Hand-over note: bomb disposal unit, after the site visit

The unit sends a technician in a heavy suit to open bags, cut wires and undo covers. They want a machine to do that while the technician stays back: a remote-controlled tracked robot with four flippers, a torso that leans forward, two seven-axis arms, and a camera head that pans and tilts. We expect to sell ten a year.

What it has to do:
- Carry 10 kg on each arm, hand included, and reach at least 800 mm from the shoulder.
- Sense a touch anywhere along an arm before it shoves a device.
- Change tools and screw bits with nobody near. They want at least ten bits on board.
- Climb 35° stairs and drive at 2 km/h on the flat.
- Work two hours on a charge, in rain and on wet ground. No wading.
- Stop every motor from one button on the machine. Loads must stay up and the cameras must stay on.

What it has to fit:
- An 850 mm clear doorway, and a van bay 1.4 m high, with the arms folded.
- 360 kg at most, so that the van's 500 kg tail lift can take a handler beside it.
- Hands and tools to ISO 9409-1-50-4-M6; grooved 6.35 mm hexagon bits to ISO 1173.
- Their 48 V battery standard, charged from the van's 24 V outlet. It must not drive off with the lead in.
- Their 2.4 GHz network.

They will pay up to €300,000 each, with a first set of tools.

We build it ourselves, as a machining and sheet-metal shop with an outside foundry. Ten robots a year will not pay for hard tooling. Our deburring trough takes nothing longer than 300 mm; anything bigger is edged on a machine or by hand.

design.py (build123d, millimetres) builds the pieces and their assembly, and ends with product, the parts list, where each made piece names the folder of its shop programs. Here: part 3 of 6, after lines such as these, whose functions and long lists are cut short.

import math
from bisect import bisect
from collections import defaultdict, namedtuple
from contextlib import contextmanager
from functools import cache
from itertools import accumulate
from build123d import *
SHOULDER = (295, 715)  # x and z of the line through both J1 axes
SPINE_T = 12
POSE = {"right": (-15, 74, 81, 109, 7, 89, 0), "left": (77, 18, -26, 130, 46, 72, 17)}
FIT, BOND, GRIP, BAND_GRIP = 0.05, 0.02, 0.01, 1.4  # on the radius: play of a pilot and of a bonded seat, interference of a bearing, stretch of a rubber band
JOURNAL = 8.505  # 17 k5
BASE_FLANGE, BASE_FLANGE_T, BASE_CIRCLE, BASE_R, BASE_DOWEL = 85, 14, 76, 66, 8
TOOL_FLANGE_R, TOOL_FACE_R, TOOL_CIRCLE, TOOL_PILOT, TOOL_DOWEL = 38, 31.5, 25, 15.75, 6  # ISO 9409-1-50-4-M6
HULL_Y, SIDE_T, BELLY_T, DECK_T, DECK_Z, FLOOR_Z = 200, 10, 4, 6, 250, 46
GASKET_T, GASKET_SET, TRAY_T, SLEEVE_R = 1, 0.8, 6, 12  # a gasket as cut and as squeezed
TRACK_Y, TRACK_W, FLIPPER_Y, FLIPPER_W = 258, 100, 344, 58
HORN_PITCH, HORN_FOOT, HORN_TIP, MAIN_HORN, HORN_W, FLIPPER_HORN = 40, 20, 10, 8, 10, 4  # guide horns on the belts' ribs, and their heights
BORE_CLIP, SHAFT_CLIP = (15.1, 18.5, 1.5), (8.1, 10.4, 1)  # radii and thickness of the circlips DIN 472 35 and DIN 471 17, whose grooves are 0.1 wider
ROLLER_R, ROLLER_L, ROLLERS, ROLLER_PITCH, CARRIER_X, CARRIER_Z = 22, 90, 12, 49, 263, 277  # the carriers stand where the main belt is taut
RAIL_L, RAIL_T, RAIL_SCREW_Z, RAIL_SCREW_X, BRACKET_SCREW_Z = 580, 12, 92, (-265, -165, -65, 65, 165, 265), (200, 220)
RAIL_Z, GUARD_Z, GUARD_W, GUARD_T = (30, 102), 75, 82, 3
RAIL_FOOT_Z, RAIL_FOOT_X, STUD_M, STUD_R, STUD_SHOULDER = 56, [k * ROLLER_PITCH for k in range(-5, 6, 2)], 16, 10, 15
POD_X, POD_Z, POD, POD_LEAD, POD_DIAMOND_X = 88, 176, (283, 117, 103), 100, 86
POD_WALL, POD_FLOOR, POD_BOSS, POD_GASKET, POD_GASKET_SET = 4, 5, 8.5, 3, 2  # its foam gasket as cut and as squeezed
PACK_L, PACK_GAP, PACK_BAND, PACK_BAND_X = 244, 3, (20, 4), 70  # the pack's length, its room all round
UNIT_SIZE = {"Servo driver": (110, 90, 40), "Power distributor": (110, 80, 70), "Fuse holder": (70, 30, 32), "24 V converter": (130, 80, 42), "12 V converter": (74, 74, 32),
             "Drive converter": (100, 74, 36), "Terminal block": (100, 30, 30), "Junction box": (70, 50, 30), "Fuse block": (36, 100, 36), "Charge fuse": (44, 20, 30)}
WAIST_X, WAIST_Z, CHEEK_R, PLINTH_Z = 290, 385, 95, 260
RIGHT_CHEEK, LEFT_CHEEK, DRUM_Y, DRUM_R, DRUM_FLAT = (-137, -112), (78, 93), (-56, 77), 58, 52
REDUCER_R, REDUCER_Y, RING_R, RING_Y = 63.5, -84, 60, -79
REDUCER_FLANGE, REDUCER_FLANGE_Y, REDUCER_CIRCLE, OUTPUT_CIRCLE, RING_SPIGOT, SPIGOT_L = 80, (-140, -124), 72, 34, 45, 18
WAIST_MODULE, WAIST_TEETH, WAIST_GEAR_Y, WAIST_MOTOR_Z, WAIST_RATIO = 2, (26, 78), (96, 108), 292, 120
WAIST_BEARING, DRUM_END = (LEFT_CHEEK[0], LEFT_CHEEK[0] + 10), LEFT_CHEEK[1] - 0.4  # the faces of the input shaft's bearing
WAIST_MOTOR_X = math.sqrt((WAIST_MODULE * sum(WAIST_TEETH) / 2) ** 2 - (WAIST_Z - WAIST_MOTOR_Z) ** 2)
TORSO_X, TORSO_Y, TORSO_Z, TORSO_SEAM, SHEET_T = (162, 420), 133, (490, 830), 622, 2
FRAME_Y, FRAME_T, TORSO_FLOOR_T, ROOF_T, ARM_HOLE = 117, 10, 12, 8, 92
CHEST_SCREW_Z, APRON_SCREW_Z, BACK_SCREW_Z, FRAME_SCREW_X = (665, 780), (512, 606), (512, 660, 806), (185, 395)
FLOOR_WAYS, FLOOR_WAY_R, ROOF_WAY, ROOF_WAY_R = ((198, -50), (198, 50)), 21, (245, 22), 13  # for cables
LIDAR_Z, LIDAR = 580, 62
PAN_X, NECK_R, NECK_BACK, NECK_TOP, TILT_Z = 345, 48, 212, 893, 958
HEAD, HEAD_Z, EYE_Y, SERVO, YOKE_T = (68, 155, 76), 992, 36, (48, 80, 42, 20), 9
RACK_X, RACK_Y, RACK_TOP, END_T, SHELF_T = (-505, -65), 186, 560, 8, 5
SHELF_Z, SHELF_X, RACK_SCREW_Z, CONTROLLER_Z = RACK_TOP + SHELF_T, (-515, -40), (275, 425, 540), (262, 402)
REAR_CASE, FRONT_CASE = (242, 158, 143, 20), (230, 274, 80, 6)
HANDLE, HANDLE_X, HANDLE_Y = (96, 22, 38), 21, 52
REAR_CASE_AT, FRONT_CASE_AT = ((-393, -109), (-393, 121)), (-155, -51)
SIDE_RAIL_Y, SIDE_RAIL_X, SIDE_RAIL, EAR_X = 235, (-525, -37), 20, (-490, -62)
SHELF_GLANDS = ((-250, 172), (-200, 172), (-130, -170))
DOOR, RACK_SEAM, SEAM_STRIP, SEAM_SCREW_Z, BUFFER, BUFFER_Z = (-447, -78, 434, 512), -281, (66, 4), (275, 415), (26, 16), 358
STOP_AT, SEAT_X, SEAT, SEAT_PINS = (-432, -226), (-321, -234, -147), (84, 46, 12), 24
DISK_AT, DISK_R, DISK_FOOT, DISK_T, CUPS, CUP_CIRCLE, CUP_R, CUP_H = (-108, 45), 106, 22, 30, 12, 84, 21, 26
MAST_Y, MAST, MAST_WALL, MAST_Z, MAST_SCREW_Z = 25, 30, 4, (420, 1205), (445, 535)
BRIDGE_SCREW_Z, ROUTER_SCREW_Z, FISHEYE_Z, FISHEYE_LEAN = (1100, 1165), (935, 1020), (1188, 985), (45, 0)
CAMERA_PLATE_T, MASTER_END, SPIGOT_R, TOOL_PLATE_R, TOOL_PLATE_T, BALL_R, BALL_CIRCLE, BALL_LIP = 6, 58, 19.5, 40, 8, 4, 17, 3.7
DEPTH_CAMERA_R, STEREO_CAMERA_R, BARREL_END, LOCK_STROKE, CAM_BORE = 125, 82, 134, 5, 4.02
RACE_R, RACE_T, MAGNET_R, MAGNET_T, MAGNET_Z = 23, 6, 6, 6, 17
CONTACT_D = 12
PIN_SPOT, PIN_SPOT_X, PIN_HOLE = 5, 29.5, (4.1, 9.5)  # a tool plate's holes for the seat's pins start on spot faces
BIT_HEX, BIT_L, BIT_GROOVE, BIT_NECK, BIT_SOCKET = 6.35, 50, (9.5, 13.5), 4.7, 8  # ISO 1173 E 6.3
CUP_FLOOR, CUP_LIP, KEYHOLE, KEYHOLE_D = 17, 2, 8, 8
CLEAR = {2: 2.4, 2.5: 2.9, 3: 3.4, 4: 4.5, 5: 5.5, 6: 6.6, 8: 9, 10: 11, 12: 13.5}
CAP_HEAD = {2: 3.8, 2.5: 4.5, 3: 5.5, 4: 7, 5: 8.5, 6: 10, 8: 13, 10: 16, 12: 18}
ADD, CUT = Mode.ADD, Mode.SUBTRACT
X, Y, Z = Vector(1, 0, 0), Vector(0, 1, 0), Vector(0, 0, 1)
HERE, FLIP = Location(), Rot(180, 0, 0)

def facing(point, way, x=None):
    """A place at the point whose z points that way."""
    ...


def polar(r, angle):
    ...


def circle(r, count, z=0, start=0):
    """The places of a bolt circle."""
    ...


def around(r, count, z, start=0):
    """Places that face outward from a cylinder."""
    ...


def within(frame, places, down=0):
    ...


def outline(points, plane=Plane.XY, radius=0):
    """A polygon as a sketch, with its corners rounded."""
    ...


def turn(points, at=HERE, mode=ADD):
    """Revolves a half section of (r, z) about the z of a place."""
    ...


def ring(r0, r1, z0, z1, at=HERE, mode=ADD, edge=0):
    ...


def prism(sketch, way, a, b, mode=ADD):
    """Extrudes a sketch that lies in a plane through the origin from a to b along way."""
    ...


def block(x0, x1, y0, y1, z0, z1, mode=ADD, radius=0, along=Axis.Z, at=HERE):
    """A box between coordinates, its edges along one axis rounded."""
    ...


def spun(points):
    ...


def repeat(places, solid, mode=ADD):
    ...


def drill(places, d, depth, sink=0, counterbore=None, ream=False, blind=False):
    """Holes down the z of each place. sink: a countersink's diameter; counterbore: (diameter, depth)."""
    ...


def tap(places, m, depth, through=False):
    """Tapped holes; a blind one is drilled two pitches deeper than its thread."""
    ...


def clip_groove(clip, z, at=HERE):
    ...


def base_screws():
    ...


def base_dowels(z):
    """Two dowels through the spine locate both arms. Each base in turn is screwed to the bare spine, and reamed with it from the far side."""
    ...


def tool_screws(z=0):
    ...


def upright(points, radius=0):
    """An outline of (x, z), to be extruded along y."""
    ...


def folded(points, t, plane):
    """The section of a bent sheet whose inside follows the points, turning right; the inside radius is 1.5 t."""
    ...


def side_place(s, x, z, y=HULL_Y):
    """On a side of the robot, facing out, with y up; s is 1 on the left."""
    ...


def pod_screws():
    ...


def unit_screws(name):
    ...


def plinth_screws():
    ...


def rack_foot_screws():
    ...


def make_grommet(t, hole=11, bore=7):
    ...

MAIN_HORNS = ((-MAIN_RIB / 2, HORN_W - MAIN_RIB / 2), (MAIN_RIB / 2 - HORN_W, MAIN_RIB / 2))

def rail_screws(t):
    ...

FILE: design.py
GUARD_LINE = ((HULL_Y + RAIL_T + GUARD_W, GUARD_Z), (HULL_Y + RAIL_T + GUARD_T, GUARD_Z), (HULL_Y + RAIL_T + GUARD_T, RAIL_Z[1]))


def make_roller_guard():
    with BuildPart() as part:
        prism(folded(GUARD_LINE, GUARD_T, Plane.YZ), X, -RAIL_L / 2, RAIL_L / 2)
        drill(rail_screws(GUARD_T), CLEAR[6], GUARD_T)
    return part.part


def make_guard_rib():
    (tip, z), (root, _), _ = GUARD_LINE
    with BuildPart() as part:
        prism(outline([(root, z, 5), (tip - 4, z), (tip - 4, z + 3), (root + 4, RAIL_Z[1] - 7), (root, RAIL_Z[1] - 7)], Plane.YZ), X, -GUARD_T / 2, GUARD_T / 2)
    return part.part


def make_guard_frame():
    """The ribbed strip that spreads the screws' force over the guard."""
    y = HULL_Y + RAIL_T + GUARD_T
    with BuildPart() as part:
        block(-RAIL_L / 2, RAIL_L / 2, y, y + GUARD_T, RAIL_Z[1] - 6, RAIL_Z[1])
        for x in RAIL_SCREW_X:
            block(x - 8, x + 8, y, y + GUARD_T, GUARD_Z + 8, RAIL_Z[1] - 1, radius=2, along=Axis.Y)
        drill(rail_screws(2 * GUARD_T), CLEAR[6], GUARD_T)
    return part.part


def make_carrier_bracket():
    """Its slot sets the belt's tension: 30 of travel on both brackets take up 19."""
    with BuildPart() as part:
        with BuildSketch() as face:
            with Locations((0, -45)):
                RectangleRounded(32, 126, 10)
            with Locations((0, sum(BRACKET_SCREW_Z) / 2 - CARRIER_Z)):
                SlotCenterToCenter(50, CLEAR[8], rotation=90, mode=CUT)
        extrude(face.sketch, RAIL_T)
        tap([Pos(0, 0, RAIL_T)], STUD_M, RAIL_T, through=True)
    return part.part


def make_roller_stud():
    with BuildPart() as part:
        turn([(0, 0.3 - RAIL_T), (STUD_M / 2, 0.3 - RAIL_T, 1), (STUD_M / 2, 0), (STUD_SHOULDER, 0), (STUD_SHOULDER, 4), (STUD_R, 4), (STUD_R, ROLLER_L), (12, ROLLER_L), (12, ROLLER_L + 3, 1), (0, ROLLER_L + 3)])
        extrude(Pos(0, 0, ROLLER_L - 5) * outline([polar(5.8, 60 * k) for k in range(6)]), 8, dir=Z, mode=CUT)
    return part.part


def make_roller():
    middle = TRACK_Y - HULL_Y - RAIL_T
    with BuildPart() as part:
        turn([(STUD_R + 0.05, 4.1), (ROLLER_R, 4.1, 1.5), (ROLLER_R, ROLLER_L + 2, 1.5), (13, ROLLER_L + 2), (13, ROLLER_L - 0.1), (STUD_R + 0.05, ROLLER_L - 0.1)])
        for z0, z1 in MAIN_HORNS:
            ring(ROLLER_R - MAIN_HORN - 1, ROLLER_R + 1, middle + z0 - 1, middle + z1 + 1, mode=CUT)
    return part.part


def make_battery_pod():
    x, y, high = POD[0] / 2, POD[1] / 2, POD[2]
    with BuildPart() as part:
        block(-x, x, -y, y, 0, high, radius=4)
        block(POD_WALL - x, x - POD_WALL, POD_WALL - y, y - POD_WALL, 0, high - POD_FLOOR, CUT, 2)
        repeat(within(HERE, pod_screws(), POD_FLOOR), spun([(0, 0), (POD_BOSS, 0), (POD_BOSS, high - 1), (0, high - 1)]))
        for v in (-y + 10, 0, y - 10):
            block(20 - x, x - 20, v - 2, v + 2, high - 1.5, high, CUT)
        block(-3, 3, 10 - y, y - 10, high - 1.5, high, CUT)
        side = (y - 10) / math.sqrt(2)
        with BuildSketch() as diamonds:
            with Locations((-POD_DIAMOND_X, 0), (POD_DIAMOND_X, 0)):
                Rectangle(2 * side + 1, 2 * side + 1, rotation=45)
                Rectangle(2 * side - 5, 2 * side - 5, rotation=45, mode=CUT)
        prism(diamonds.sketch, Z, high - 1.5, high, CUT)
        drill(within(HERE, pod_screws(), POD_FLOOR - high), 8.4, high, counterbore=(11.6, high - POD_FLOOR))
    return part.part


def make_pod_gasket():
    """Closed-cell foam under the pod's rim, drawn as cut. A third of its thickness is squeezed out, by some 100 N a screw."""
    x, y, land = POD[0] / 2, POD[1] / 2, POD_WALL + 0.5
    with BuildPart() as part:
        with BuildSketch():
            RectangleRounded(2 * x, 2 * y, 4)
            RectangleRounded(2 * (x - land), 2 * (y - 18), 4, mode=CUT)
            RectangleRounded(2 * (x - 18), 2 * (y - land), 4, mode=CUT)
            with Locations(*within(HERE, pod_screws(), POD_FLOOR)):
                Circle(4.1, mode=CUT)
        extrude(amount=POD_GASKET)
    return part.part


def make_compression_limiter():
    """It takes the screw's force to the hull, past plastic and gasket, and sets the gasket's squeeze."""
    with BuildPart() as part:
        turn([(2.75, 1), (5.5, 1), (5.5, 0), (4, 0), (4, -POD_FLOOR - POD_GASKET_SET, 0.3), (2.75, -POD_FLOOR - POD_GASKET_SET)])
    return part.part


def pack_section(gap):
    """y and z of the pack in its pod, grown by gap."""
    y = POD[1] / 2 - POD_WALL - PACK_GAP + gap
    return -y, y, PACK_GAP - POD_GASKET_SET - gap, POD[2] - POD_FLOOR - PACK_GAP + gap


def make_battery():
    """Its socket lies sunk in the face toward the hull."""
    with BuildPart() as part:
        block(-PACK_L / 2, PACK_L / 2, *pack_section(0), radius=5, along=Axis.X)
        ring(0, SLEEVE_R - 0.5, 0, 20, Pos(POD_LEAD, 0, 0), CUT)
    return part.part


def make_pack_band():
    """Drawn free; pod and hull squeeze it by a quarter."""
    width, t = PACK_BAND
    with BuildPart() as part:
        block(-width / 2, width / 2, *pack_section(t), radius=5 + t, along=Axis.X)
        block(-width, width, *pack_section(0), CUT, 5, Axis.X)
    return part.part


def make_battery_plug():
    """It seals the hull's side by itself, and enters the pack as the pod goes on."""
    with BuildPart() as part:
        turn([(0, -SIDE_T - 8), (SLEEVE_R, -SIDE_T - 8, 1), (SLEEVE_R, 0), (SLEEVE_R + 4, 0), (SLEEVE_R + 4, 2, 0.5), (SLEEVE_R - 0.6, 2), (SLEEVE_R - 0.6, 20, 2), (0, 20)])
    return part.part


# ---------------------------------------------------------------- waist
WAIST = facing((WAIST_X, 0, WAIST_Z), Y, Z)  # z runs to the left, x up, y ahead
WAIST_MOTOR = facing((WAIST_X + WAIST_MOTOR_X, LEFT_CHEEK[0], WAIST_MOTOR_Z), Y, Z)


def arch(r=CHEEK_R, foot=PLINTH_Z - WAIST_Z):
    with BuildSketch() as face:
        with BuildLine():
            Polyline((0, r), (foot, r), (foot, -r), (0, -r))
            ThreePointArc((0, -r), (r, 0), (0, r))
        make_face()
    return face.sketch


def cheek_foot_screws(cheek):
    return [facing((WAIST_X + x, sum(cheek) / 2, DECK_Z), -Z) for x in (-72, 0, 86)]


def cheek_cover_screws(z):
    return [Pos(x, y, z) for x, y in ((-108, -84), (-55, 84), (87, 0))]


def reducer_screws():
    return [p * FLIP for p in circle(REDUCER_CIRCLE, 10, REDUCER_FLANGE_Y[0], 18)]


def output_screws():
    return circle(OUTPUT_CIRCLE, 8, RING_Y + 12)


def drum_screws():
    return around(DRUM_R - 0.4, 8, DRUM_Y[0] + SPIGOT_L / 2, 22.5)


def drum_pins(y):
    """They take the waist's torque; the radial screws only keep the drum on. Their holes are reamed through the ring into the drum, and they are set with retaining compound."""
    return circle((RING_SPIGOT + DRUM_R) / 2, 8, y)


def gusset_screws():
    return [facing((WAIST_X + CHEEK_R + 8, sum(RIGHT_CHEEK) / 2, z), X) for z in (286, 318)]


def saddle_screws():
    return [Pos(WAIST_X + x, y, TORSO_Z[0] + TORSO_FLOOR_T) for x in (-14, 14) for y in (-26, 22, 52)]


def make_plinth():
    with BuildPart() as part:
        block(WAIST_X - 122, WAIST_X + 132, -175, 175, DECK_Z, PLINTH_Z, radius=8)
        for y in (-107, 0, 107):
            block(WAIST_X + 110, WAIST_X + 121, y - 30, y + 30, DECK_Z, PLINTH_Z, CUT, 5)
        drill(plinth_screws(), CLEAR[6], PLINTH_Z - DECK_Z)
        drill(cheek_foot_screws(RIGHT_CHEEK) + cheek_foot_screws(LEFT_CHEEK), CLEAR[8], PLINTH_Z - DECK_Z, sink=17.9)
    return part.part

def make_right_cheek():
    with BuildPart() as part:
        prism(arch(), Z, *RIGHT_CHEEK)
        ring(0, REDUCER_R + FIT, *RIGHT_CHEEK, mode=CUT)
        ring(0, REDUCER_FLANGE + 0.3, RIGHT_CHEEK[0], REDUCER_FLANGE_Y[1], mode=CUT)
        tap(within(HERE, reducer_screws(), REDUCER_FLANGE_Y[1] - REDUCER_FLANGE_Y[0]), 8, RIGHT_CHEEK[1] - REDUCER_FLANGE_Y[1], through=True)
        tap([p * FLIP for p in cheek_cover_screws(RIGHT_CHEEK[0])], 4, 9)
        tap(within(WAIST.inverse(), cheek_foot_screws(RIGHT_CHEEK), PLINTH_Z - DECK_Z), 8, 17)
        tap(within(WAIST.inverse(), gusset_screws(), 8), 5, 10)
    return part.part


def waist_motor_screws():
    return circle(35, 4, LEFT_CHEEK[1] - LEFT_CHEEK[0], 45)


def make_left_cheek():
    y0, y1 = LEFT_CHEEK
    with BuildPart() as part:
        prism(arch(), Z, y0, y1)
        turn([(0, y0), (45 - GRIP, y0), (45 - GRIP, y0 + 10), (42, y0 + 10), (42, y1), (0, y1)], mode=CUT)
        ring(0, 20 + FIT, 0, y1 - y0, WAIST.inverse() * WAIST_MOTOR, CUT)
        drill(within(WAIST.inverse() * WAIST_MOTOR, waist_motor_screws()), CLEAR[5], y1 - y0, sink=11.2)
        tap(cheek_cover_screws(y1), 4, 9)
        tap(within(WAIST.inverse(), cheek_foot_screws(LEFT_CHEEK), PLINTH_Z - DECK_Z), 8, 17)
    return part.part


def make_cheek_cover(depth, way):
    with BuildPart() as part:
        prism(arch(), Z, 0, way * depth)
        chamfer([e for e in part.edges().group_by(Axis.Z)[-(way > 0)] if e.center().X > PLINTH_Z - WAIST_Z + 1], 2)
        prism(arch(CHEEK_R - 3, PLINTH_Z - WAIST_Z + 2.5), Z, 0, way * (depth - 3), CUT)
        repeat(cheek_cover_screws(0), spun([(0, 0), (5.5, 0), (5.5, way * (depth - 2.5)), (0, way * (depth - 2.5))]))
        drill([p * (HERE if way > 0 else FLIP) for p in cheek_cover_screws(way * depth)], CLEAR[4], depth, counterbore=(8, depth - 4))
    return part.part


def make_gusset():
    with BuildPart() as part:
        prism(outline([(RIGHT_CHEEK[0], PLINTH_Z), (LEFT_CHEEK[1], PLINTH_Z), (LEFT_CHEEK[1], PLINTH_Z + 10), (10, PLINTH_Z + 12), (RIGHT_CHEEK[1], 330), (RIGHT_CHEEK[0], 330)], Plane.YZ, 2), X, WAIST_X + CHEEK_R, WAIST_X + CHEEK_R + 8)
        drill(gusset_screws(), CLEAR[5], 8)
    return part.part


def make_waist_case():
    y0, y1 = REDUCER_FLANGE_Y
    with BuildPart() as part:
        turn([(16, y0 - 6), (56, y0 - 6, 2), (56, y0), (REDUCER_FLANGE, y0, 1), (REDUCER_FLANGE, y1), (REDUCER_R, y1), (REDUCER_R, REDUCER_Y - 13), (REDUCER_R - 1.5, REDUCER_Y - 12), (REDUCER_R, REDUCER_Y - 11), (REDUCER_R, REDUCER_Y, 1.5),
              (48.05, REDUCER_Y), (48.05, REDUCER_Y - 5.95),
              (52.05, REDUCER_Y - 5.95), (52.05, REDUCER_Y - 16.05), (48.05, REDUCER_Y - 16.05), (48.05, y1 - 0.05), (16, y1 - 0.05)])
        drill(reducer_screws(), CLEAR[8], y1 - y0)
    return part.part


def make_waist_output():
    y = REDUCER_FLANGE_Y[1]
    with BuildPart() as part:
        turn([(16, y), (48, y), (48, REDUCER_Y - 16), (52, REDUCER_Y - 16), (52, REDUCER_Y - 6), (48, REDUCER_Y - 6), (48, RING_Y), (16, RING_Y)])
        tap(within(HERE, output_screws(), 12), 10, 16)
    return part.part


WAIST_SHAFT_Y = (REDUCER_FLANGE_Y[0], REDUCER_FLANGE_Y[0] + 30)  # the length that the wave generator takes


def make_waist_wave():
    y0, y1 = WAIST_SHAFT_Y
    with BuildPart() as part:
        turn([(0, y0 - 5), (15.95, y0 - 5), (15.95, y1), (JOURNAL + BOND, y1), (JOURNAL + BOND, y0), (0, y0)])
        block(7.5 + BOND, 9, -6, 6, y0, y1)
    return part.part


def make_waist_ring():
    """The bright ring between the reducer's output and the drum."""
    y, end = DRUM_Y[0], DRUM_Y[0] + SPIGOT_L
    with BuildPart() as part:
        turn([(10, RING_Y - 4, 0.5), (16 - FIT, RING_Y - 4, 0.5), (16 - FIT, RING_Y), (RING_R, RING_Y, 1), (RING_R, y - 9, 1), (DRUM_R, y - 9), (DRUM_R, y, 1), (RING_SPIGOT - FIT, y), (RING_SPIGOT - FIT, end, 0.5), (10, end, 0.5)])
        drill(within(HERE, output_screws(), RING_Y + 12 - end), CLEAR[10], end - RING_Y, counterbore=(16.5, end - RING_Y - 12))
        drill([p * FLIP for p in drum_pins(RING_Y)], 6, y - RING_Y, ream=True)
        tap(within(HERE, drum_screws(), DRUM_R - 0.4 - RING_SPIGOT + FIT), 6, 9.5)
    return part.part


def make_waist_drum():
    y0, y1, seat, end = *DRUM_Y, WAIST_BEARING[0], DRUM_END
    with BuildPart() as part:
        turn([(RING_SPIGOT, y0, 0.5), (DRUM_R, y0, 1), (DRUM_R, y1, 1), (37.5, y1), (37.5, LEFT_CHEEK[0]), (35, LEFT_CHEEK[0]), (35, end, 0.5), (17.5 - GRIP, end, 0.5), (17.5 - GRIP, seat), (15, seat),
              (15, y1 - 12), (36, y1 - 12), (36, y0 + SPIGOT_L + 1), (RING_SPIGOT, y0 + SPIGOT_L + 1)])
        clip_groove(BORE_CLIP, WAIST_BEARING[1])
        block(DRUM_FLAT, DRUM_R + 1, -40, 40, y0 + 18, y1 - 13, CUT)
        drill([p * FLIP for p in drum_pins(y0)], 6, 12, ream=True, blind=True)
        drill(drum_screws(), CLEAR[6], DRUM_R - RING_SPIGOT + 0.5, sink=13.4)
        tap(within(WAIST.inverse(), saddle_screws(), TORSO_Z[0] + TORSO_FLOOR_T - WAIST_Z - DRUM_FLAT), 8, 22, through=True)
    return part.part


WAIST_KEY = facing((4.5, 0, sum(WAIST_GEAR_Y) / 2), X, Z)


WAIST_CLIPS = (WAIST_BEARING[0] - SHAFT_CLIP[2] - 0.1, WAIST_BEARING[1])  # where their grooves start


def make_waist_shaft():
    """A circlip on each side of its bearing takes the wave generator's thrust, 400 N either way, into the drum."""
    start, end = WAIST_SHAFT_Y[0], WAIST_GEAR_Y[1]
    with BuildPart() as part:
        turn([(0, start), (JOURNAL, start, 0.5), (JOURNAL, WAIST_GEAR_Y[0]), (7.5, WAIST_GEAR_Y[0]), (7.5, end, 0.5), (0, end)])
        for y in WAIST_CLIPS:
            clip_groove(SHAFT_CLIP, y)
        block(7.5, 9, -6, 6, start, WAIST_SHAFT_Y[1] + 1, CUT)
        add(WAIST_KEY * make_small_key(5.02), mode=CUT)
    return part.part


def make_small_key(width=5):
    with BuildPart() as part:
        with BuildSketch():
            SlotOverall(width + 5, width)
        extrude(amount=5)
    return part.part


def make_waist_motor():
    """The bright servo motor behind the waist's gearhead."""
    with BuildPart() as part:
        block(-29, 29, -29, 29, -182, -72, radius=11)
        for z in (-110, -150):
            block(-30, 30, -30, 30, z, z + 1, CUT)
            block(-28, 28, -28, 28, z, z + 1, radius=11)
    return part.part


def make_saddle():
    with BuildPart() as part:
        block(WAIST_X - 25, WAIST_X + 25, DRUM_Y[0] + 19, DRUM_Y[1] - 14, WAIST_Z + DRUM_FLAT, TORSO_Z[0])
        drill(within(HERE, saddle_screws(), TORSO_FLOOR_T), CLEAR[8], TORSO_Z[0] - WAIST_Z - DRUM_FLAT)
    return part.part


# ---------------------------------------------------------------- torso and head
FRAME_X, FRAME_Z = (TORSO_X[0] + SHEET_T, TORSO_X[1] - SHEET_T), (TORSO_Z[0] + TORSO_FLOOR_T, TORSO_Z[1] - ROOF_T)
LIDAR_BACK = TORSO_X[1] - 68
JUNCTIONS = ((365, -70), (365, 70))


def frame_places(points, top):
    return [Pos(x, y, TORSO_Z[1]) if top else facing((x, y, TORSO_Z[0]), -Z) for x, y in points]


def frame_screws(top):
    return frame_places([(x, y) for x in FRAME_SCREW_X for y in (-FRAME_Y, FRAME_Y)], top)


def spine_screws(top):
    return frame_places([(x, 0) for x in (FRAME_SCREW_X[0], *((300,) if top else (215, 335)))], top)


def panel_places(heights, front):
    return [facing((TORSO_X[front], y, z), X if front else -X) for z in heights for y in (-FRAME_Y, FRAME_Y)]


def neck_screws():
    return [Pos(x, y, TORSO_Z[1] + 4) for x in (NECK_BACK + 12, PAN_X - 20) for y in (-NECK_R + 9, NECK_R - 9)]


def lidar_screws():
    return [facing((LIDAR_BACK - 10, SPINE_T / 2 + 4, LIDAR_Z + z), Y) for z in (-18, 18)]


def make_torso_floor():
    with BuildPart() as part:
        block(*FRAME_X, -FRAME_Y - 10, FRAME_Y + 10, TORSO_Z[0], FRAME_Z[0], radius=4)
        drill(frame_screws(False), CLEAR[5], TORSO_FLOOR_T, sink=11.2)
        drill(spine_screws(False), CLEAR[6], TORSO_FLOOR_T, sink=13.4)
        drill(saddle_screws(), CLEAR[8], TORSO_FLOOR_T)
        tap([p for at in JUNCTIONS for p in within(Pos(*at, FRAME_Z[0]), unit_screws("Junction box"), 4)], 4, TORSO_FLOOR_T, through=True)
        for at in FLOOR_WAYS:
            ring(0, FLOOR_WAY_R, TORSO_Z[0], FRAME_Z[0], Pos(*at, 0), CUT)
    return part.part


def make_torso_roof():
    with BuildPart() as part:
        block(*FRAME_X, SHEET_T + 0.5 - TORSO_Y, TORSO_Y - SHEET_T - 0.5, FRAME_Z[1], TORSO_Z[1], radius=4)
        drill(frame_screws(True), CLEAR[5], ROOF_T)
        drill(spine_screws(True), CLEAR[6], ROOF_T)
        tap(within(HERE, neck_screws(), 4), 4, ROOF_T, through=True)
        ring(0, ROOF_WAY_R, FRAME_Z[1], TORSO_Z[1], Pos(*ROOF_WAY, 0), CUT)
    return part.part


def make_spine():
    x0, x1 = FRAME_X[0] + 8, FRAME_X[1] - 8
    with BuildPart() as part:
        prism(upright([(x0, FRAME_Z[0]), (LIDAR_BACK, FRAME_Z[0]), (LIDAR_BACK, LIDAR_Z + 36), (x1, LIDAR_Z + 36), (x1, FRAME_Z[1]), (x0, FRAME_Z[1])], 3), Y, -SPINE_T / 2, SPINE_T / 2)
        ring(0, 45, -SPINE_T, SPINE_T, facing((SHOULDER[0], 0, SHOULDER[1]), Y), CUT)
        for side in POSE:
            tap(within(link_frames(side)[0], base_screws(), BASE_FLANGE_T), 8, SPINE_T, through=True)
        drill(within(link_frames("left")[0], base_dowels(0)), BASE_DOWEL, SPINE_T, ream=True)
        tap(within(HERE, lidar_screws(), 4), 4, SPINE_T, through=True)
        tap(within(HERE, spine_screws(True), ROOF_T) + within(HERE, spine_screws(False), TORSO_FLOOR_T), 6, 15)
    return part.part


def make_torso_side():
    """Drawn as the left one."""
    with BuildPart() as part:
        block(*FRAME_X, FRAME_Y - FRAME_T / 2, FRAME_Y + FRAME_T / 2, *FRAME_Z)
        ring(0, ARM_HOLE, -FRAME_T, FRAME_T, facing((SHOULDER[0], FRAME_Y, SHOULDER[1]), Y), CUT)
        block(215, 365, 0, 200, 530, 595, CUT, 15, Axis.Y)
        tap(within(HERE, frame_screws(True)[1::2], ROOF_T) + within(HERE, frame_screws(False)[1::2], TORSO_FLOOR_T), 5, 10)
        tap(within(HERE, (panel_places(CHEST_SCREW_Z + APRON_SCREW_Z, 1) + panel_places(BACK_SCREW_Z, 0))[1::2], SHEET_T), 4, 9)
    return part.part


def torso_panel_line(front, wing):
    x, y, way = FRAME_X[front], TORSO_Y - SHEET_T, 1 if front else -1
    return [(x - way * wing, way * y), (x, way * y), (x, -way * y), (x - way * wing, -way * y)]


# Each panel of the torso: front or back, how far its wings reach, its lower and upper edge, and its screws
CHEST, APRON, BACK = (1, 24, TORSO_SEAM + 0.5, TORSO_Z[1], CHEST_SCREW_Z), (1, 212, TORSO_Z[0], TORSO_SEAM, APRON_SCREW_Z), (0, 41, TORSO_Z[0], TORSO_Z[1], BACK_SCREW_Z)
BACK_GLAND, GLAND_R = facing((TORSO_X[0], -70, 752), -X), 8


def make_torso_panel(panel):
    front, wing, z0, z1, heights = panel
    with BuildPart() as part:
        prism(folded(torso_panel_line(front, wing), SHEET_T, Plane.XY), Z, z0, z1)
        drill(panel_places(heights, front), CLEAR[4], SHEET_T)
        if panel is APRON:
            block(FRAME_X[1] - 1, TORSO_X[1] + 1, -LIDAR / 2 - 0.5, LIDAR / 2 + 0.5, LIDAR_Z - LIDAR / 2 - 0.5, LIDAR_Z + LIDAR / 2 + 0.5, CUT, 2, Axis.X)
        if panel is BACK:
            ring(0, GLAND_R + 0.25, -SHEET_T, 0, BACK_GLAND, CUT)
    return part.part


def make_gland():
    with BuildPart() as part:
        turn([(0, -8), (GLAND_R, -8, 0.8), (GLAND_R, 22), (6, 27), (0, 27)])
        for z0, z1 in ((0, 4), (10, 20)):
            prism(hexagon(20), Z, z0, z1)
        ring(0, 2.6, -8, 27, mode=CUT)
    return part.part


def make_lidar():
    h = LIDAR / 2
    with BuildPart() as part:
        block(LIDAR_BACK, TORSO_X[1] + 1, -h, h, LIDAR_Z - h, LIDAR_Z + h, radius=2, along=Axis.X)
        block(LIDAR_BACK - 20, LIDAR_BACK, SPINE_T / 2, SPINE_T / 2 + 4, LIDAR_Z - 28, LIDAR_Z + 28)
        block(TORSO_X[1] - 2, TORSO_X[1] + 1, 6 - h, h - 6, LIDAR_Z + 7 - h, LIDAR_Z + h - 10, CUT)
        drill(lidar_screws(), CLEAR[4], 4)
    return part.part


def make_lidar_window():
    with BuildPart() as part:
        block(TORSO_X[1] - 2, TORSO_X[1], 6 - LIDAR / 2, LIDAR / 2 - 6, LIDAR_Z + 7 - LIDAR / 2, LIDAR_Z + LIDAR / 2 - 10)
    return part.part


# A servo's frame lies on its face at the output; its case reaches along -x.
PAN, TILT = Pos(PAN_X, 0, NECK_TOP - 4), facing((PAN_X, -38, TILT_Z), Y, Z)
HORN_TOP = 8
NECK_WAY, NECK_WAY_R, NECK_LEADS = Pos(PAN_X - 95, 20, NECK_TOP), 7, ((2, 6), (-4, 3))  # the place and diameter of each lead in it


def servo_screws():
    return [Pos(x, y, 4) for x in (-48, -24) for y in (-17, 17)]


def horn_screws(z):
    return circle(9, 4, HORN_TOP + z, 45)


def make_servo_case():
    width, length, depth, nose = SERVO
    with BuildPart() as part:
        block(nose - length, nose, -width / 2, width / 2, -depth, 0, radius=4)
        ring(0, 6.05, -12, 0, mode=CUT)
        tap(within(HERE, servo_screws(), 4), 3, 8)
    return part.part


def make_servo_horn():
    with BuildPart() as part:
        turn([(0, -11.95), (6, -11.95), (6, 0.1), (14, 0.1), (14, HORN_TOP), (0, HORN_TOP)])
        tap(horn_screws(0), 3, HORN_TOP - 0.1, through=True)
    return part.part


def neck_plan(inset):
    r = NECK_R - inset
    with BuildSketch() as face:
        with BuildLine():
            FilletPolyline((PAN_X, r), (NECK_BACK + inset, r), (NECK_BACK + inset, -r), (PAN_X, -r), radius=8 - inset)
            ThreePointArc((PAN_X, -r), (PAN_X + r, 0), (PAN_X, r))
        make_face()
    return face.sketch


def make_neck():
    with BuildPart() as part:
        prism(neck_plan(0), Z, TORSO_Z[1], NECK_TOP)
        prism(neck_plan(3), Z, TORSO_Z[1], NECK_TOP - 4, CUT)
        repeat(within(HERE, neck_screws(), 4), spun([(0, 0), (7, 0), (7, NECK_TOP - TORSO_Z[1] - 1), (0, NECK_TOP - TORSO_Z[1] - 1)]))
        drill([Pos(p.position.X, p.position.Y, NECK_TOP) for p in neck_screws()], CLEAR[4], NECK_TOP - TORSO_Z[1], counterbore=(8, NECK_TOP - TORSO_Z[1] - 4))
        ring(0, 14.5, 0, 4, PAN, CUT)
        ring(0, NECK_WAY_R, -4, 0, NECK_WAY, CUT)
        drill(within(PAN, servo_screws()), CLEAR[3], 4)
    return part.part


def make_neck_grommet():
    """It is split, to go round leads that have their plugs."""
    with BuildPart() as part:
        add(make_grommet(4, NECK_WAY_R, 0))
        for y, d in NECK_LEADS:
            ring(0, d / 2, -6, 2, Pos(0, y, 0), CUT)
    return part.part


def make_yoke():
    floor = NECK_TOP - 4 + HORN_TOP
    with BuildPart() as part:
        block(PAN_X - 24, PAN_X + 34, -38, 38, floor, floor + YOKE_T, radius=4)
        block(PAN_X - 24, PAN_X + 24, -38, -34, floor, TILT_Z + 18, radius=6, along=Axis.Y)
        block(PAN_X - 24, PAN_X + 24, 30.5, 38, floor, TILT_Z + 18, radius=6, along=Axis.Y)
        block(PAN_X + 20, PAN_X + 24, -38, 38, floor, TILT_Z - 26)
        ring(0, 14.5, 0, 4, TILT, CUT)
        drill(within(TILT, servo_screws()), CLEAR[3], 4)
        drill(within(PAN, horn_screws(YOKE_T)), CLEAR[3], YOKE_T)
        drill([facing((PAN_X, 38, TILT_Z), Y)], 8.4, 7.5)
        drill(within(TILT, horn_screws(76 - HORN_TOP)), 4, 7.5)  # ways for the driver
    return part.part


HEAD_X = (PAN_X - 20, PAN_X - 20 + HEAD[0])
EYES = [facing((HEAD_X[1] - 3, s * EYE_Y, HEAD_Z + HEAD[2] / 2), X) for s in (-1, 1)]


def head_lid_screws():
    return [facing((HEAD_X[0], s * (HEAD[1] / 2 - 10), HEAD_Z + z), -X) for s in (-1, 1) for z in (10, HEAD[2] - 12)]


def make_head():
    y, top = HEAD[1] / 2, HEAD_Z + HEAD[2]
    with BuildPart() as part:
        block(HEAD_X[0] + 3, HEAD_X[1], -y, y, HEAD_Z, top)
        fillet(part.edges().filter_by(Axis.X).group_by(Axis.Z)[-1], 13)
        fillet([e for e in part.faces().sort_by(Axis.X)[-1].edges() if e.center().Z > HEAD_Z + 1], 4)
        block(HEAD_X[0], HEAD_X[1] - 3, 3 - y, y - 3, HEAD_Z + 3, top - 3, CUT, 11, Axis.X)
        repeat(within(HERE, head_lid_screws(), 3), spun([(0, 0), (7.5, 0), (7.5, -12), (0, -12)]))
        for y0, y1 in ((-38 + HORN_TOP, -25), (20, 30)):  # the stem's two legs
            ring(0, 17, y0, y1, facing((PAN_X, 0, TILT_Z), Y))
            block(PAN_X - 17, PAN_X + 17, y0, y1, TILT_Z, HEAD_Z + 1)
        block(PAN_X + 13, PAN_X + 17, -25, 20, TILT_Z - 6, HEAD_Z + 1)
        drill(within(TILT, horn_screws(5)), CLEAR[3], 5)
        repeat(within(TILT, horn_screws(20)), spun([(0, 0), (3.2, 0), (3.2, 50), (0, 50)]), CUT)  # ways for the driver
        drill([facing((PAN_X, 30, TILT_Z), Y)], 8.1, 10)
        drill(within(HERE, head_lid_screws(), 3), 4, 7)
        drill(within(HERE, EYES, -3), 16.2, 3)
        drill([Pos(PAN_X - 4, 0, HEAD_Z + 3)], 12, 3)
    return part.part


def make_head_lid():
    y = HEAD[1] / 2
    with BuildPart() as part:
        block(HEAD_X[0], HEAD_X[0] + 3, -y, y, HEAD_Z, HEAD_Z + HEAD[2])
        fillet(part.edges().filter_by(Axis.X).group_by(Axis.Z)[-1], 13)
        drill(head_lid_screws(), CLEAR[3], 3)
    return part.part


def make_usb_camera():
    with BuildPart() as part:
        block(-19, 19, -19, 19, -10, 0, radius=2)
        turn([(0, 0), (8, 0), (8, 12, 1), (5, 12), (4, 10), (0, 10)])
    return part.part


def make_insert():
    with BuildPart() as part:
        ring(1.5, 2, -6, 0)
    return part.part


def make_clinch_nut():
    with BuildPart() as part:
        turn([(1.5, 1.5), (3.15, 1.5), (3.15, 0), (2.1, 0), (2.1, -0.9), (1.5, -0.9)])
    return part.part


# ---------------------------------------------------------------- rack, cases and mast
END_X = (RACK_X[0] + END_T / 2, RACK_X[1] - END_T / 2)
MAST_X = RACK_X[0] - MAST / 2
CHARGER = facing((RACK_X[0], -96, 470), -X, Y)
CHARGER_LEAD = CHARGER * Pos(-69, 0, 0)


def rack_side_screws(s):
    return [side_place(s, x, z, RACK_Y + SHEET_T) for x in END_X for z in RACK_SCREW_Z]


def shelf_screws():
    return [Pos(x, y, SHELF_Z) for x in END_X for y in (-140, -10, 140)]


def controller_screws(z):
    return [facing((x, y, z + 20), way * X) for x, way in zip(RACK_X, (-1, 1)) for y in (-120, 120)]


def mast_place(z, way):
    return facing((MAST_X + way * MAST / 2, MAST_Y, z), way * X, Z)


def mast_screws(heights, way):
    """They clamp the wall on that side; their heads go in through the other."""
    return within(HERE, [mast_place(z, -way) for z in heights], MAST - MAST_WALL)


def charger_screws():
    return [Pos(0, s * 80, 4) for s in (-1, 1)]


def make_rack_end(front):
    x = END_X[front]
    near = lambda places: [p for p in places if abs(p.position.X - x) < 20]
    with BuildPart() as part:
        block(x - END_T / 2, x + END_T / 2, -RACK_Y, RACK_Y, DECK_Z, RACK_TOP)
        tap(within(HERE, near(rack_side_screws(-1) + rack_side_screws(1) + buffer_places()), SHEET_T), 4, 9)
        tap(within(HERE, near(rack_foot_screws()), DECK_T) + within(HERE, near(shelf_screws()), SHELF_T), 4, 9)
        drill(near([p for z in CONTROLLER_Z for p in controller_screws(z)]), CLEAR[5], END_T, sink=11.2)
        if front:
            for z in CONTROLLER_Z:  # the controllers' sockets
                block(x - 5, x + 5, -90, 90, z + 35, z + 85, CUT, 8, Axis.X)
        else:
            tap([facing((RACK_X[0], MAST_Y, z), -X) for z in MAST_SCREW_Z], 6, END_T, through=True)
            tap(within(CHARGER, charger_screws(), 4), 4, END_T, through=True)
            ring(0, SLEEVE_R, -END_T, 0, CHARGER_LEAD, CUT)
            for k in range(6):  # vents
                block(x - 5, x + 5, -90, 90, 300 + 14 * k, 307 + 14 * k, CUT, 3.4, Axis.X)
    return part.part


def door_screws():
    x0, x1 = DOOR[0] + 10, DOOR[1] - 10
    return [side_place(-1, x0 + (x1 - x0) * k / 3, z, RACK_Y + SHEET_T + 3) for k in range(4) for z in (DOOR[2] + 8, DOOR[3] - 8)]


def seam_screws():
    return [side_place(-1, RACK_SEAM + x, z, RACK_Y + SHEET_T) for x in (-25, 25) for z in SEAM_SCREW_Z]


def buffer_places():
    return [side_place(-1, x, BUFFER_Z, RACK_Y + SHEET_T) for x in END_X]


PLUG = side_place(-1, -366, 385, RACK_Y + SHEET_T)
HANDLES = [side_place(-1, x, 473, RACK_Y + SHEET_T + 3) * Rot(0, 0, 90) for x in (-300, -210)]


def handle_screws(t):
    return [Pos(x, 0, -t) * FLIP for x in (-20, 20)]


def plug_screws():
    return [Pos(x, 0, 16) for x in (-9.5, 9.5)]


def clinch_nuts():
    return [p * FLIP for p in within(HERE, door_screws(), 3 + SHEET_T) + within(PLUG, plug_screws(), 16 + SHEET_T)]


def behind_seam(places, rear):
    return [p for p in places if (p.position.X < RACK_SEAM) == rear]


def make_left_rack_side():
    with BuildPart() as part:
        block(*RACK_X, RACK_Y, RACK_Y + SHEET_T, DECK_Z + 4, RACK_TOP)
        drill(rack_side_screws(1), CLEAR[4], SHEET_T)
    return part.part


def make_right_rack_side(rear):
    """Two sheets meet over a strip, and the door's opening reaches into both."""
    with BuildPart() as part:
        block(RACK_X[not rear], RACK_SEAM + (-0.5 if rear else 0.5), -RACK_Y, -RACK_Y - SHEET_T, DECK_Z + 4, RACK_TOP)
        block(DOOR[0] + 22, DOOR[1] - 22, -RACK_Y + 1, -RACK_Y - 3, DOOR[2] + 15, DOOR[3] - 15, CUT, 5, Axis.Y)
        drill(behind_seam(rack_side_screws(-1) + seam_screws() + buffer_places(), rear), CLEAR[4], SHEET_T)
        drill(behind_seam(clinch_nuts(), rear), 4.2, SHEET_T)
    return part.part


def make_seam_strip():
    width, t = SEAM_STRIP
    with BuildPart() as part:
        block(RACK_SEAM - width / 2, RACK_SEAM + width / 2, -RACK_Y, t - RACK_Y, SEAM_SCREW_Z[0] - 10, SEAM_SCREW_Z[1] + 10, radius=3, along=Axis.Y)
        tap(within(HERE, seam_screws(), SHEET_T), 4, t, through=True)
    return part.part


def make_buffer():
    width, height = BUFFER
    with BuildPart() as part:
        block(-width / 2, width / 2, -width / 2, width / 2, 0, height, radius=2)
        drill([Pos(0, 0, height)], CLEAR[4], height, counterbore=(8, height - 6.5))
    return part.part


def make_door():
    with BuildPart() as part:
        block(*DOOR[:2], -RACK_Y - SHEET_T, -RACK_Y - SHEET_T - 3, *DOOR[2:], radius=2, along=Axis.Y)
        drill(door_screws() + [p for at in HANDLES for p in within(at, handle_screws(3))], CLEAR[3], 3)
    return part.part


def make_handle():
    with BuildPart() as part:
        prism(upright([(-24, 0), (-16, 0), (-16, 16), (16, 16), (16, 0), (24, 0), (24, 23), (-24, 23)], 1.5), Y, -4, 4)
        tap(handle_screws(0), 3, 7)
    return part.part


def make_plug():
    with BuildPart() as part:
        block(-18, 18, -24, 24, 0, 16, radius=2)
        block(-1, 1, -24, 24, 15, 16, CUT)
        drill(plug_screws(), CLEAR[3], 16, counterbore=(6, 2))
    return part.part


def make_controller():
    with BuildPart() as part:
        block(RACK_X[0] + END_T, RACK_X[1] - END_T, -160, 160, 0, 128, radius=4, along=Axis.X)
        for y in (-55, 0, 55):
            ring(0, 12, 0, 0.1, facing((RACK_X[1] - END_T - 0.1, y, 60), X), CUT)
        tap(within(HERE, controller_screws(0), END_T), 5, 10)
    return part.part


def cases():
    return [(REAR_CASE, Pos(*at, SHELF_Z)) for at in REAR_CASE_AT] + [(FRONT_CASE, Pos(*FRONT_CASE_AT, SHELF_Z))]


def case_end_x(case):
    return case[0] / 2 - case[3] - END_T / 2


def case_foot_screws(case):
    return [facing((a * case_end_x(case), b * (case[1] / 2 - 32), -SHELF_T), -Z) for a in (-1, 1) for b in (-1, 1)]


def case_screws(case):
    return [side_place(s, a * case_end_x(case), z, case[1] / 2) for s in (-1, 1) for a in (-1, 1) for z in (16, case[2] - 18)]


def case_line(case):
    y, top = case[1] / 2 - SHEET_T, case[2] - SHEET_T
    return [(-y, 0), (-y, top), (y, top), (y, 0)]


def disk_screws():
    return [p * FLIP for p in circle(20, 3, -SHEET_T)]


DISK = Pos(*DISK_AT, SHELF_Z + FRONT_CASE[2])
LOCK_Z = 75
CASE_BAR, CASE_BAR_Y, CASE_BAR_SCREWS = (182, 14, 6), -57, (-83, 25, 76)


def case_bar_screws():
    return [Pos(x, CASE_BAR_Y, REAR_CASE[2]) for x in CASE_BAR_SCREWS]


def make_case_bar():
    """It stiffens the top of the computer's case."""
    (length, width, t), top = CASE_BAR, REAR_CASE[2] - SHEET_T
    with BuildPart() as part:
        block(-length / 2, length / 2, CASE_BAR_Y - width / 2, CASE_BAR_Y + width / 2, top - t, top, radius=2)
        tap(within(HERE, case_bar_screws(), SHEET_T), 3, t, through=True)
    return part.part


def case_handle_screws():
    return [Pos(HANDLE_X + a * (HANDLE[0] / 2 - 7), HANDLE_Y, REAR_CASE[2] - SHEET_T) * FLIP for a in (-1, 1)]


def make_case_handle():
    length, width, height = HANDLE
    with BuildPart() as part:
        block(-length / 2, length / 2, -width / 2, width / 2, 0, height, radius=3, along=Axis.Y)
        block(-length / 2 - 14, length / 2 + 14, -width / 2 - 6, width / 2 + 6, 0, 4, radius=4)
        block(14 - length / 2, length / 2 - 14, 4 - width / 2, width, 4, height - 5, CUT, 4, Axis.Y)  # finger recess
        tap(within(Pos(HANDLE_X, HANDLE_Y, REAR_CASE[2]).inverse(), case_handle_screws(), SHEET_T), 4, 12)
    return part.part


def make_case(case, handle=False):
    with BuildPart() as part:
        prism(folded(case_line(case), SHEET_T, Plane.YZ), X, -case[0] / 2, case[0] / 2)
        drill(case_screws(case), CLEAR[4], SHEET_T)
        if handle:
            drill(case_handle_screws(), CLEAR[4], SHEET_T)
        elif case is REAR_CASE:
            drill(case_bar_screws(), CLEAR[3], SHEET_T)
        if case is REAR_CASE:
            drill([side_place(-1, 0, LOCK_Z, case[1] / 2)], 19.5, SHEET_T)
        else:
            drill(within(Pos(*FRONT_CASE_AT, SHELF_Z).inverse() * DISK, disk_screws()), CLEAR[5], SHEET_T)
    return part.part


def make_case_end(case):
    y, x = case[1] / 2 - SHEET_T, case_end_x(case)
    with BuildPart() as part:
        block(-END_T / 2, END_T / 2, -y, y, 0, case[2] - SHEET_T, radius=4, along=Axis.X)
        block(-END_T, END_T, 55 - y, y - 55, 14, 34, CUT, 8, Axis.X)  # cable way
        for z in range(54, case[2] - 30, 20):  # vents
            block(-END_T, END_T, 25 - y, y - 25, z, z + 10, CUT, 4, Axis.X)
        tap(within(Pos(-x, 0, 0), [p for p in case_screws(case) if p.position.X > 0], SHEET_T), 4, 9)
        tap(within(Pos(-x, 0, 0), case_foot_screws(case)[2:], SHELF_T), 4, 9)
    return part.part


def make_lock():
    with BuildPart() as part:
        block(-22, 22, -22, 22, 0, 3, radius=7)
        turn([(0, -14), (9.5, -14, 1), (9.5, 3), (14, 3), (12, 7), (9, 7), (9, 10, 1), (0, 10)])
    return part.part


def make_panel_nut(flats, r, height):
    with BuildPart() as part:
        prism(hexagon(flats), Z, 0, height)
        ring(0, r, 0, height, mode=CUT)
    return part.part


# Units on the shelf, under the cases
SHELF_UNITS = (("Computer", *REAR_CASE_AT[0]), ("Network switch", *REAR_CASE_AT[1]), ("Chassis controller", FRONT_CASE_AT[0], -90))
UNIT_SIZE.update({"Computer": (150, 115, 95), "Network switch": (150, 100, 40), "Chassis controller": (120, 90, 40), "Tool controller": (52, 44, 34)})
TOOL_CONTROLLER = (-128, -213)


def ear_screws(s):
    return [Pos(x, s * SIDE_RAIL_Y, SHELF_Z) for x in EAR_X]


def stop_screws():
    return [Pos(x, 12, -SHELF_T) * FLIP for x in (-24, 24)]


def make_shelf():
    y, tip = RACK_Y + 16, SIDE_RAIL_Y + SIDE_RAIL / 2
    with BuildPart() as part:
        block(*SHELF_X, -tip, y, RACK_TOP, SHELF_Z, radius=4)
        for x in EAR_X:
            block(x - 14, x + 14, 0, tip, RACK_TOP, SHELF_Z, radius=4)
        block(SHELF_X[0] - 1, RACK_X[0], MAST_Y - MAST / 2 - 1, MAST_Y + MAST / 2 + 1, RACK_TOP, SHELF_Z, CUT)
        block(SEAT_X[0] - 45, SEAT_X[1] + 45, -tip + SIDE_RAIL, -y, RACK_TOP, SHELF_Z, CUT, 6)
        drill(shelf_screws() + [p for case, at in cases() for p in within(at, case_foot_screws(case))], CLEAR[4], SHELF_T, sink=9)
        drill(ear_screws(-1) + ear_screws(1), CLEAR[5], SHELF_T)
        drill(within(Pos(*STOP_AT, SHELF_Z), stop_screws()), CLEAR[4], SHELF_T)
        tap([p for name, x, y in (*SHELF_UNITS, ("Tool controller", *TOOL_CONTROLLER)) for p in within(Pos(x, y, SHELF_Z), unit_screws(name), 4)], 4, SHELF_T, through=True)
        for at in SHELF_GLANDS:
            ring(0, 11, RACK_TOP, SHELF_Z, Pos(*at, 0), CUT)
    return part.part


def seat_place(x):
    """On the outside of the right rail, level with its middle; y is up."""
    return side_place(-1, x, RACK_TOP - SIDE_RAIL / 2, SIDE_RAIL_Y + SIDE_RAIL / 2)


def seat_screws():
    return [Pos(x, 0, SEAT[2]) for x in (-28, 28)]


def make_side_rail():
    h = SIDE_RAIL / 2
    with BuildPart() as part:
        with BuildSketch(Plane.YZ) as face:
            RectangleRounded(SIDE_RAIL, SIDE_RAIL, 1.5)
            with Locations((-h, 0), (h, 0)):
                Rectangle(5, 7, mode=CUT)
        prism(face.sketch, X, *SIDE_RAIL_X)
        tap([Pos(x, 0, h) for x in EAR_X], 5, 12)
        tap([facing((x + p.position.X, 2.5 - h, 0), -Y) for x in SEAT_X for p in seat_screws()], 5, SIDE_RAIL - 5, through=True)
    return part.part


SEAT_PIN_Y = 30
SEAT_MAGNET = Pos(0, SEAT_PIN_Y + TOOL_PLATE_T / 2 - MAGNET_Z, SEAT[2] - MAGNET_T)


def make_tool_seat():
    with BuildPart() as part:
        block(-SEAT[0] / 2, SEAT[0] / 2, -9, SEAT[1] - 9, 0, SEAT[2], radius=5)
        block(-14, 14, -4, 26, SEAT[2] - 4, SEAT[2], CUT, 5)
        drill(seat_screws(), CLEAR[5], SEAT[2], counterbore=(9.5, 5))
        drill([Pos(x, SEAT_PIN_Y, SEAT[2]) for x in (-SEAT_PINS, SEAT_PINS)], 4, SEAT[2], counterbore=(12, 1), ream=True)
        drill([SEAT_MAGNET * Pos(0, 0, MAGNET_T - 4)], 2 * MAGNET_R + 0.1, MAGNET_T - 4, blind=True)
    return part.part


def make_stop_box():
    with BuildPart() as part:
        block(-34, 34, -34, 34, 0, 30, radius=6)
        fillet(part.edges().group_by(Axis.Z)[-1], 3)
        ring(0, 11.05, 12, 30, mode=CUT)
        tap(within(HERE, stop_screws(), SHELF_T), 4, 9)
    return part.part


def make_stop_button():
    with BuildPart() as part:
        turn([(0, 17), (11, 17), (11, 36), (15, 36), (15, 46), (20, 46, 1), (20, 56, 3), (0, 58)])
    return part.part


def make_charger():
    with BuildPart() as part:
        block(-88, 88, -72, 72, 0, 50, radius=3)
        block(-88, 88, -87, 87, 0, 4, radius=3)
        drill(charger_screws(), CLEAR[4], 4)
    return part.part


def cup_places():
    """Each cup's x points away from the disk's centre."""
    return [Rot(0, 0, 15 + 360 * k / CUPS) * Pos(CUP_CIRCLE, 0, DISK_FOOT + DISK_T) for k in range(CUPS)]


def cup_screws():
    return [Pos(KEYHOLE / 2, y, -DISK_T) * FLIP for y in (-14, 14)]


CUP_MAGNET = facing((-BIT_HEX / math.sqrt(3) - 0.02, 0, 7), -X)

def make_bit_disk():
    top = DISK_FOOT + DISK_T
    with BuildPart() as part:
        turn([(0, 0), (32, 0, 1), (32, DISK_FOOT), (DISK_R, DISK_FOOT, 1), (DISK_R, top, 1), (60, top, 1), (60, top - 8), (0, top - 8)])
        tap(within(HERE, disk_screws(), SHEET_T), 5, 12)
        drill([at * Pos(KEYHOLE / 2, 0, 0) for at in cup_places()], 2 * KEYHOLE, DISK_T)
        drill([p for at in cup_places() for p in within(at, cup_screws())], CLEAR[4], DISK_T)
    return part.part


def make_bit_cup():
    """The arm lowers a bit through the keyhole and shifts it in: the lip enters its groove, and strips it from the holder.
    The slot keeps its hexagon in line for the next time, and a magnet keeps it there."""
    with BuildPart() as part:
        turn([(0, 0), (CUP_R, 0, 0.5), (CUP_R, CUP_H, 0.5), (CUP_R - 3, CUP_H, 0.5), (CUP_R - 3, CUP_FLOOR), (0, CUP_FLOOR)])
        for width, back, top in ((BIT_HEX + 0.15, 1.3, CUP_FLOOR - CUP_LIP), (BIT_NECK + 0.2, 0, CUP_FLOOR)):
            with BuildSketch() as slot:
                SlotCenterPoint(((KEYHOLE - back) / 2, 0), (KEYHOLE, 0), width)
            extrude(slot.sketch, top, dir=Z, mode=CUT)
        drill([Pos(KEYHOLE, 0, 0) * FLIP], KEYHOLE_D, CUP_FLOOR)
        drill([facing((-CUP_R, 0, CUP_MAGNET.position.Z), -X)], 4.1, CUP_R - 2)
        tap(within(HERE, cup_screws(), DISK_T), 4, 12)
    return part.part


def make_mast():
    with BuildPart() as part:
        with BuildSketch(Plane.XY.offset(MAST_Z[0])):
            with Locations((MAST_X, MAST_Y)):
                Rectangle(MAST, MAST)
                Rectangle(MAST - 2 * MAST_WALL, MAST - 2 * MAST_WALL, mode=CUT)
        extrude(amount=MAST_Z[1] - MAST_Z[0])
        for heights, way, m in ((MAST_SCREW_Z, 1, 6), (BRIDGE_SCREW_Z, -1, 4), (ROUTER_SCREW_Z, 1, 4)):
            drill([mast_place(z, -way) for z in heights], CAP_HEAD[m] + 1.5, MAST_WALL)
            drill(mast_screws(heights, way), CLEAR[m], MAST_WALL)
        tap([p for z, way in zip(FISHEYE_Z, (1, -1)) for p in within(mast_place(z, way), fisheye_screws(), 4)], 4, MAST_WALL, through=True)
    return part.part


def make_bridge():
    """Built on the back of the mast: x up, z astern."""
    with BuildPart() as part:
        block(1030, 1228, -45, 45, 14, 62, radius=9, along=None)
        block(BRIDGE_SCREW_Z[0] - 15, BRIDGE_SCREW_Z[1] + 15, -16, 16, 0, 16, radius=4)
        tap([Pos(z, 0, 0) * FLIP for z in BRIDGE_SCREW_Z], 4, 12)
    return part.part


def make_router():
    with BuildPart() as part:
        block(915, 1090, -42, 42, 0, 26, radius=5, along=None)
        for y in (-30, 30):
            block(1085, 1155, y - 5, y + 5, 5, 19, radius=3, along=Axis.X)
        tap([Pos(z, 0, 0) * FLIP for z in ROUTER_SCREW_Z], 4, 12)
    return part.part


def make_radio_pack():
    with BuildPart() as part:
        block(955, 1110, -22, 22, 26, 48, radius=3, along=Axis.X)
    return part.part


def fisheye_frame(lean):
    """The seat of a fisheye camera at the end of its arm."""
    return Pos(0, 0, 12) * Rot(0, lean, 0) * Pos(0, 0, 48)


def fisheye_screws():
    return [Pos(x, 0, 4) for x in (-8, 8)]


def make_fisheye_arm(lean):
    with BuildPart() as part:
        block(-14, 14, -15, 15, 0, 4, radius=3)
        for y0, y1 in ((-15, -6), (6, 15)):
            block(-10, 10, y0, y1, 0, 14)
            block(-9, 9, y0, y1, -50, -2, at=fisheye_frame(lean))
        block(-15, 15, -17, 17, -4, 0, radius=3, at=fisheye_frame(lean))
        drill(fisheye_screws(), CLEAR[4], 4)
        drill([fisheye_frame(lean) * Pos(0, 0, -4) * FLIP], CLEAR[4], 4)
    return part.part


def make_fisheye():
    with BuildPart() as part:
        block(-15, 15, -18, 18, 0, 40, radius=2, along=None)
        turn([(0, 14), (6, 14), (6, 22), (9, 22), (9, 28, 2), (0, 29)], facing((0, 0, 22), -X))
        tap([FLIP], 4, 8)
    return part.part


# ---------------------------------------------------------------- hands
def camera_screws(r):
    return [Pos(-r, y, 0) * FLIP for y in (-22.5, 22.5)]


def make_camera_plate(r):
    with BuildPart() as part:
        with BuildSketch() as face:
            Circle(TOOL_PLATE_R)
            add(outline([(0, -16), (0, 16), (12 - r, 16), (12 - r, 31), (-r - 10, 31), (-r - 10, -31), (12 - r, -31), (12 - r, -16)], radius=4))
            Circle(TOOL_PILOT + 0.3, mode=CUT)
        extrude(face.sketch, CAMERA_PLATE_T, dir=Z)
        drill([Pos(TOOL_CIRCLE, 0, CAMERA_PLATE_T)], TOOL_DOWEL + 0.5, CAMERA_PLATE_T)
        drill(tool_screws(CAMERA_PLATE_T), CLEAR[6], CAMERA_PLATE_T)
        drill(camera_screws(r), CLEAR[3], CAMERA_PLATE_T)
    return part.part


def make_camera(length, width, depth, eyes):
    with BuildPart() as part:
        block(-width / 2, width / 2, -length / 2, length / 2, 0, depth, radius=width / 2 - (0.5 if length < 100 else 9))
        for y in eyes:
            turn([(0, depth), (8, depth), (8, depth + 5, 1), (5, depth + 5), (4, depth + 3), (0, depth + 3)], Pos(0, y, 0))
        tap(camera_screws(0), 3, 6)
    return part.part


BALL_Z = MASTER_END + TOOL_PLATE_T + 1.9
BALLS = [Rot(0, 0, 120 * k + 60) * facing((BALL_CIRCLE, 0, BALL_Z), X) for k in range(3)]
CONTACTS, LOCATOR, TOOL_MAGNET = Pos(0, 30.5, 0), Pos(0, -30, 0), facing((TOOL_PLATE_R - 1, 0, MAGNET_Z), X)
DOWEL_SEAT = Pos(TOOL_CIRCLE, 0, CAMERA_PLATE_T) * FLIP


def make_changer_body():
    """Three balls in its spigot lock under the tool plate. Each seat is opened up through the far wall, which leaves a lip that keeps the ball in."""
    lip = BALL_CIRCLE + math.sqrt(BALL_R ** 2 - BALL_LIP ** 2) + 0.05
    with BuildPart() as part:
        turn([(TOOL_PILOT, CAMERA_PLATE_T, 0.5), (TOOL_PLATE_R, CAMERA_PLATE_T, 0.5), (TOOL_PLATE_R, 26, 0.5), (TOOL_FLANGE_R, 26), (TOOL_FLANGE_R, MASTER_END, 0.5), (SPIGOT_R, MASTER_END),
              (SPIGOT_R, BALL_Z + 7, 1), (BALL_CIRCLE - BALL_R + 0.1, BALL_Z + 7, 0.3), (BALL_CIRCLE - BALL_R + 0.1, 48), (TOOL_PILOT - 2, 48), (TOOL_PILOT - 2, 46), (TOOL_PILOT, 46)])
        drill(tool_screws(MASTER_END), CLEAR[6], MASTER_END, counterbore=(10.5, MASTER_END - 20))
        drill(within(HERE, BALLS, BALL_CIRCLE - SPIGOT_R), 2 * BALL_LIP, 2 * BALL_R)
        drill([p * FLIP for p in within(HERE, BALLS, BALL_CIRCLE + SPIGOT_R)], 2 * BALL_R + 0.1, SPIGOT_R + lip - 0.6 * (BALL_R - BALL_LIP), blind=True)
        drill([LOCATOR * Pos(0, 0, MASTER_END), DOWEL_SEAT], TOOL_DOWEL + 0.1, 10, blind=True)
        drill([CONTACTS * Pos(0, 0, MASTER_END)], CONTACT_D + 0.1, 30, blind=True)
        drill([facing((0, TOOL_FLANGE_R, 34), Y)], 6, 24)
    return part.part


def make_lock_actuator():
    with BuildPart() as part:
        ring(0, TOOL_PILOT - 0.03, 12, 46)
        ring(0, 4.05, 22, 46, mode=CUT)
    return part.part


def make_lock_rod():
    with BuildPart() as part:
        ring(0, 4, 32, BALL_Z + 3)
    return part.part


def make_lock_cam():
    """Its land holds the balls out without any push; drawn back, its nose keeps them from falling in."""
    r = BALL_CIRCLE - BALL_R
    with BuildPart() as part:
        turn([(CAM_BORE, BALL_Z - 6, 0.3), (r, BALL_Z - 6, 0.5), (r, BALL_Z + 1), (r - 1.7, BALL_Z + 3.8), (r - 1.7, BALL_Z + 6, 0.3), (CAM_BORE, BALL_Z + 6, 0.3)])
    return part.part


def make_ball():
    with BuildPart() as part:
        Sphere(BALL_R)
    return part.part


def tool_plate_screws():
    return circle(31, 4, 0, 30)[::2] + circle(31, 4, 0, -30)[::2]


PIN_MOUTHS = [facing((PIN_SPOT_X, y, TOOL_PLATE_T / 2), X) for y in (-SEAT_PINS, SEAT_PINS)]
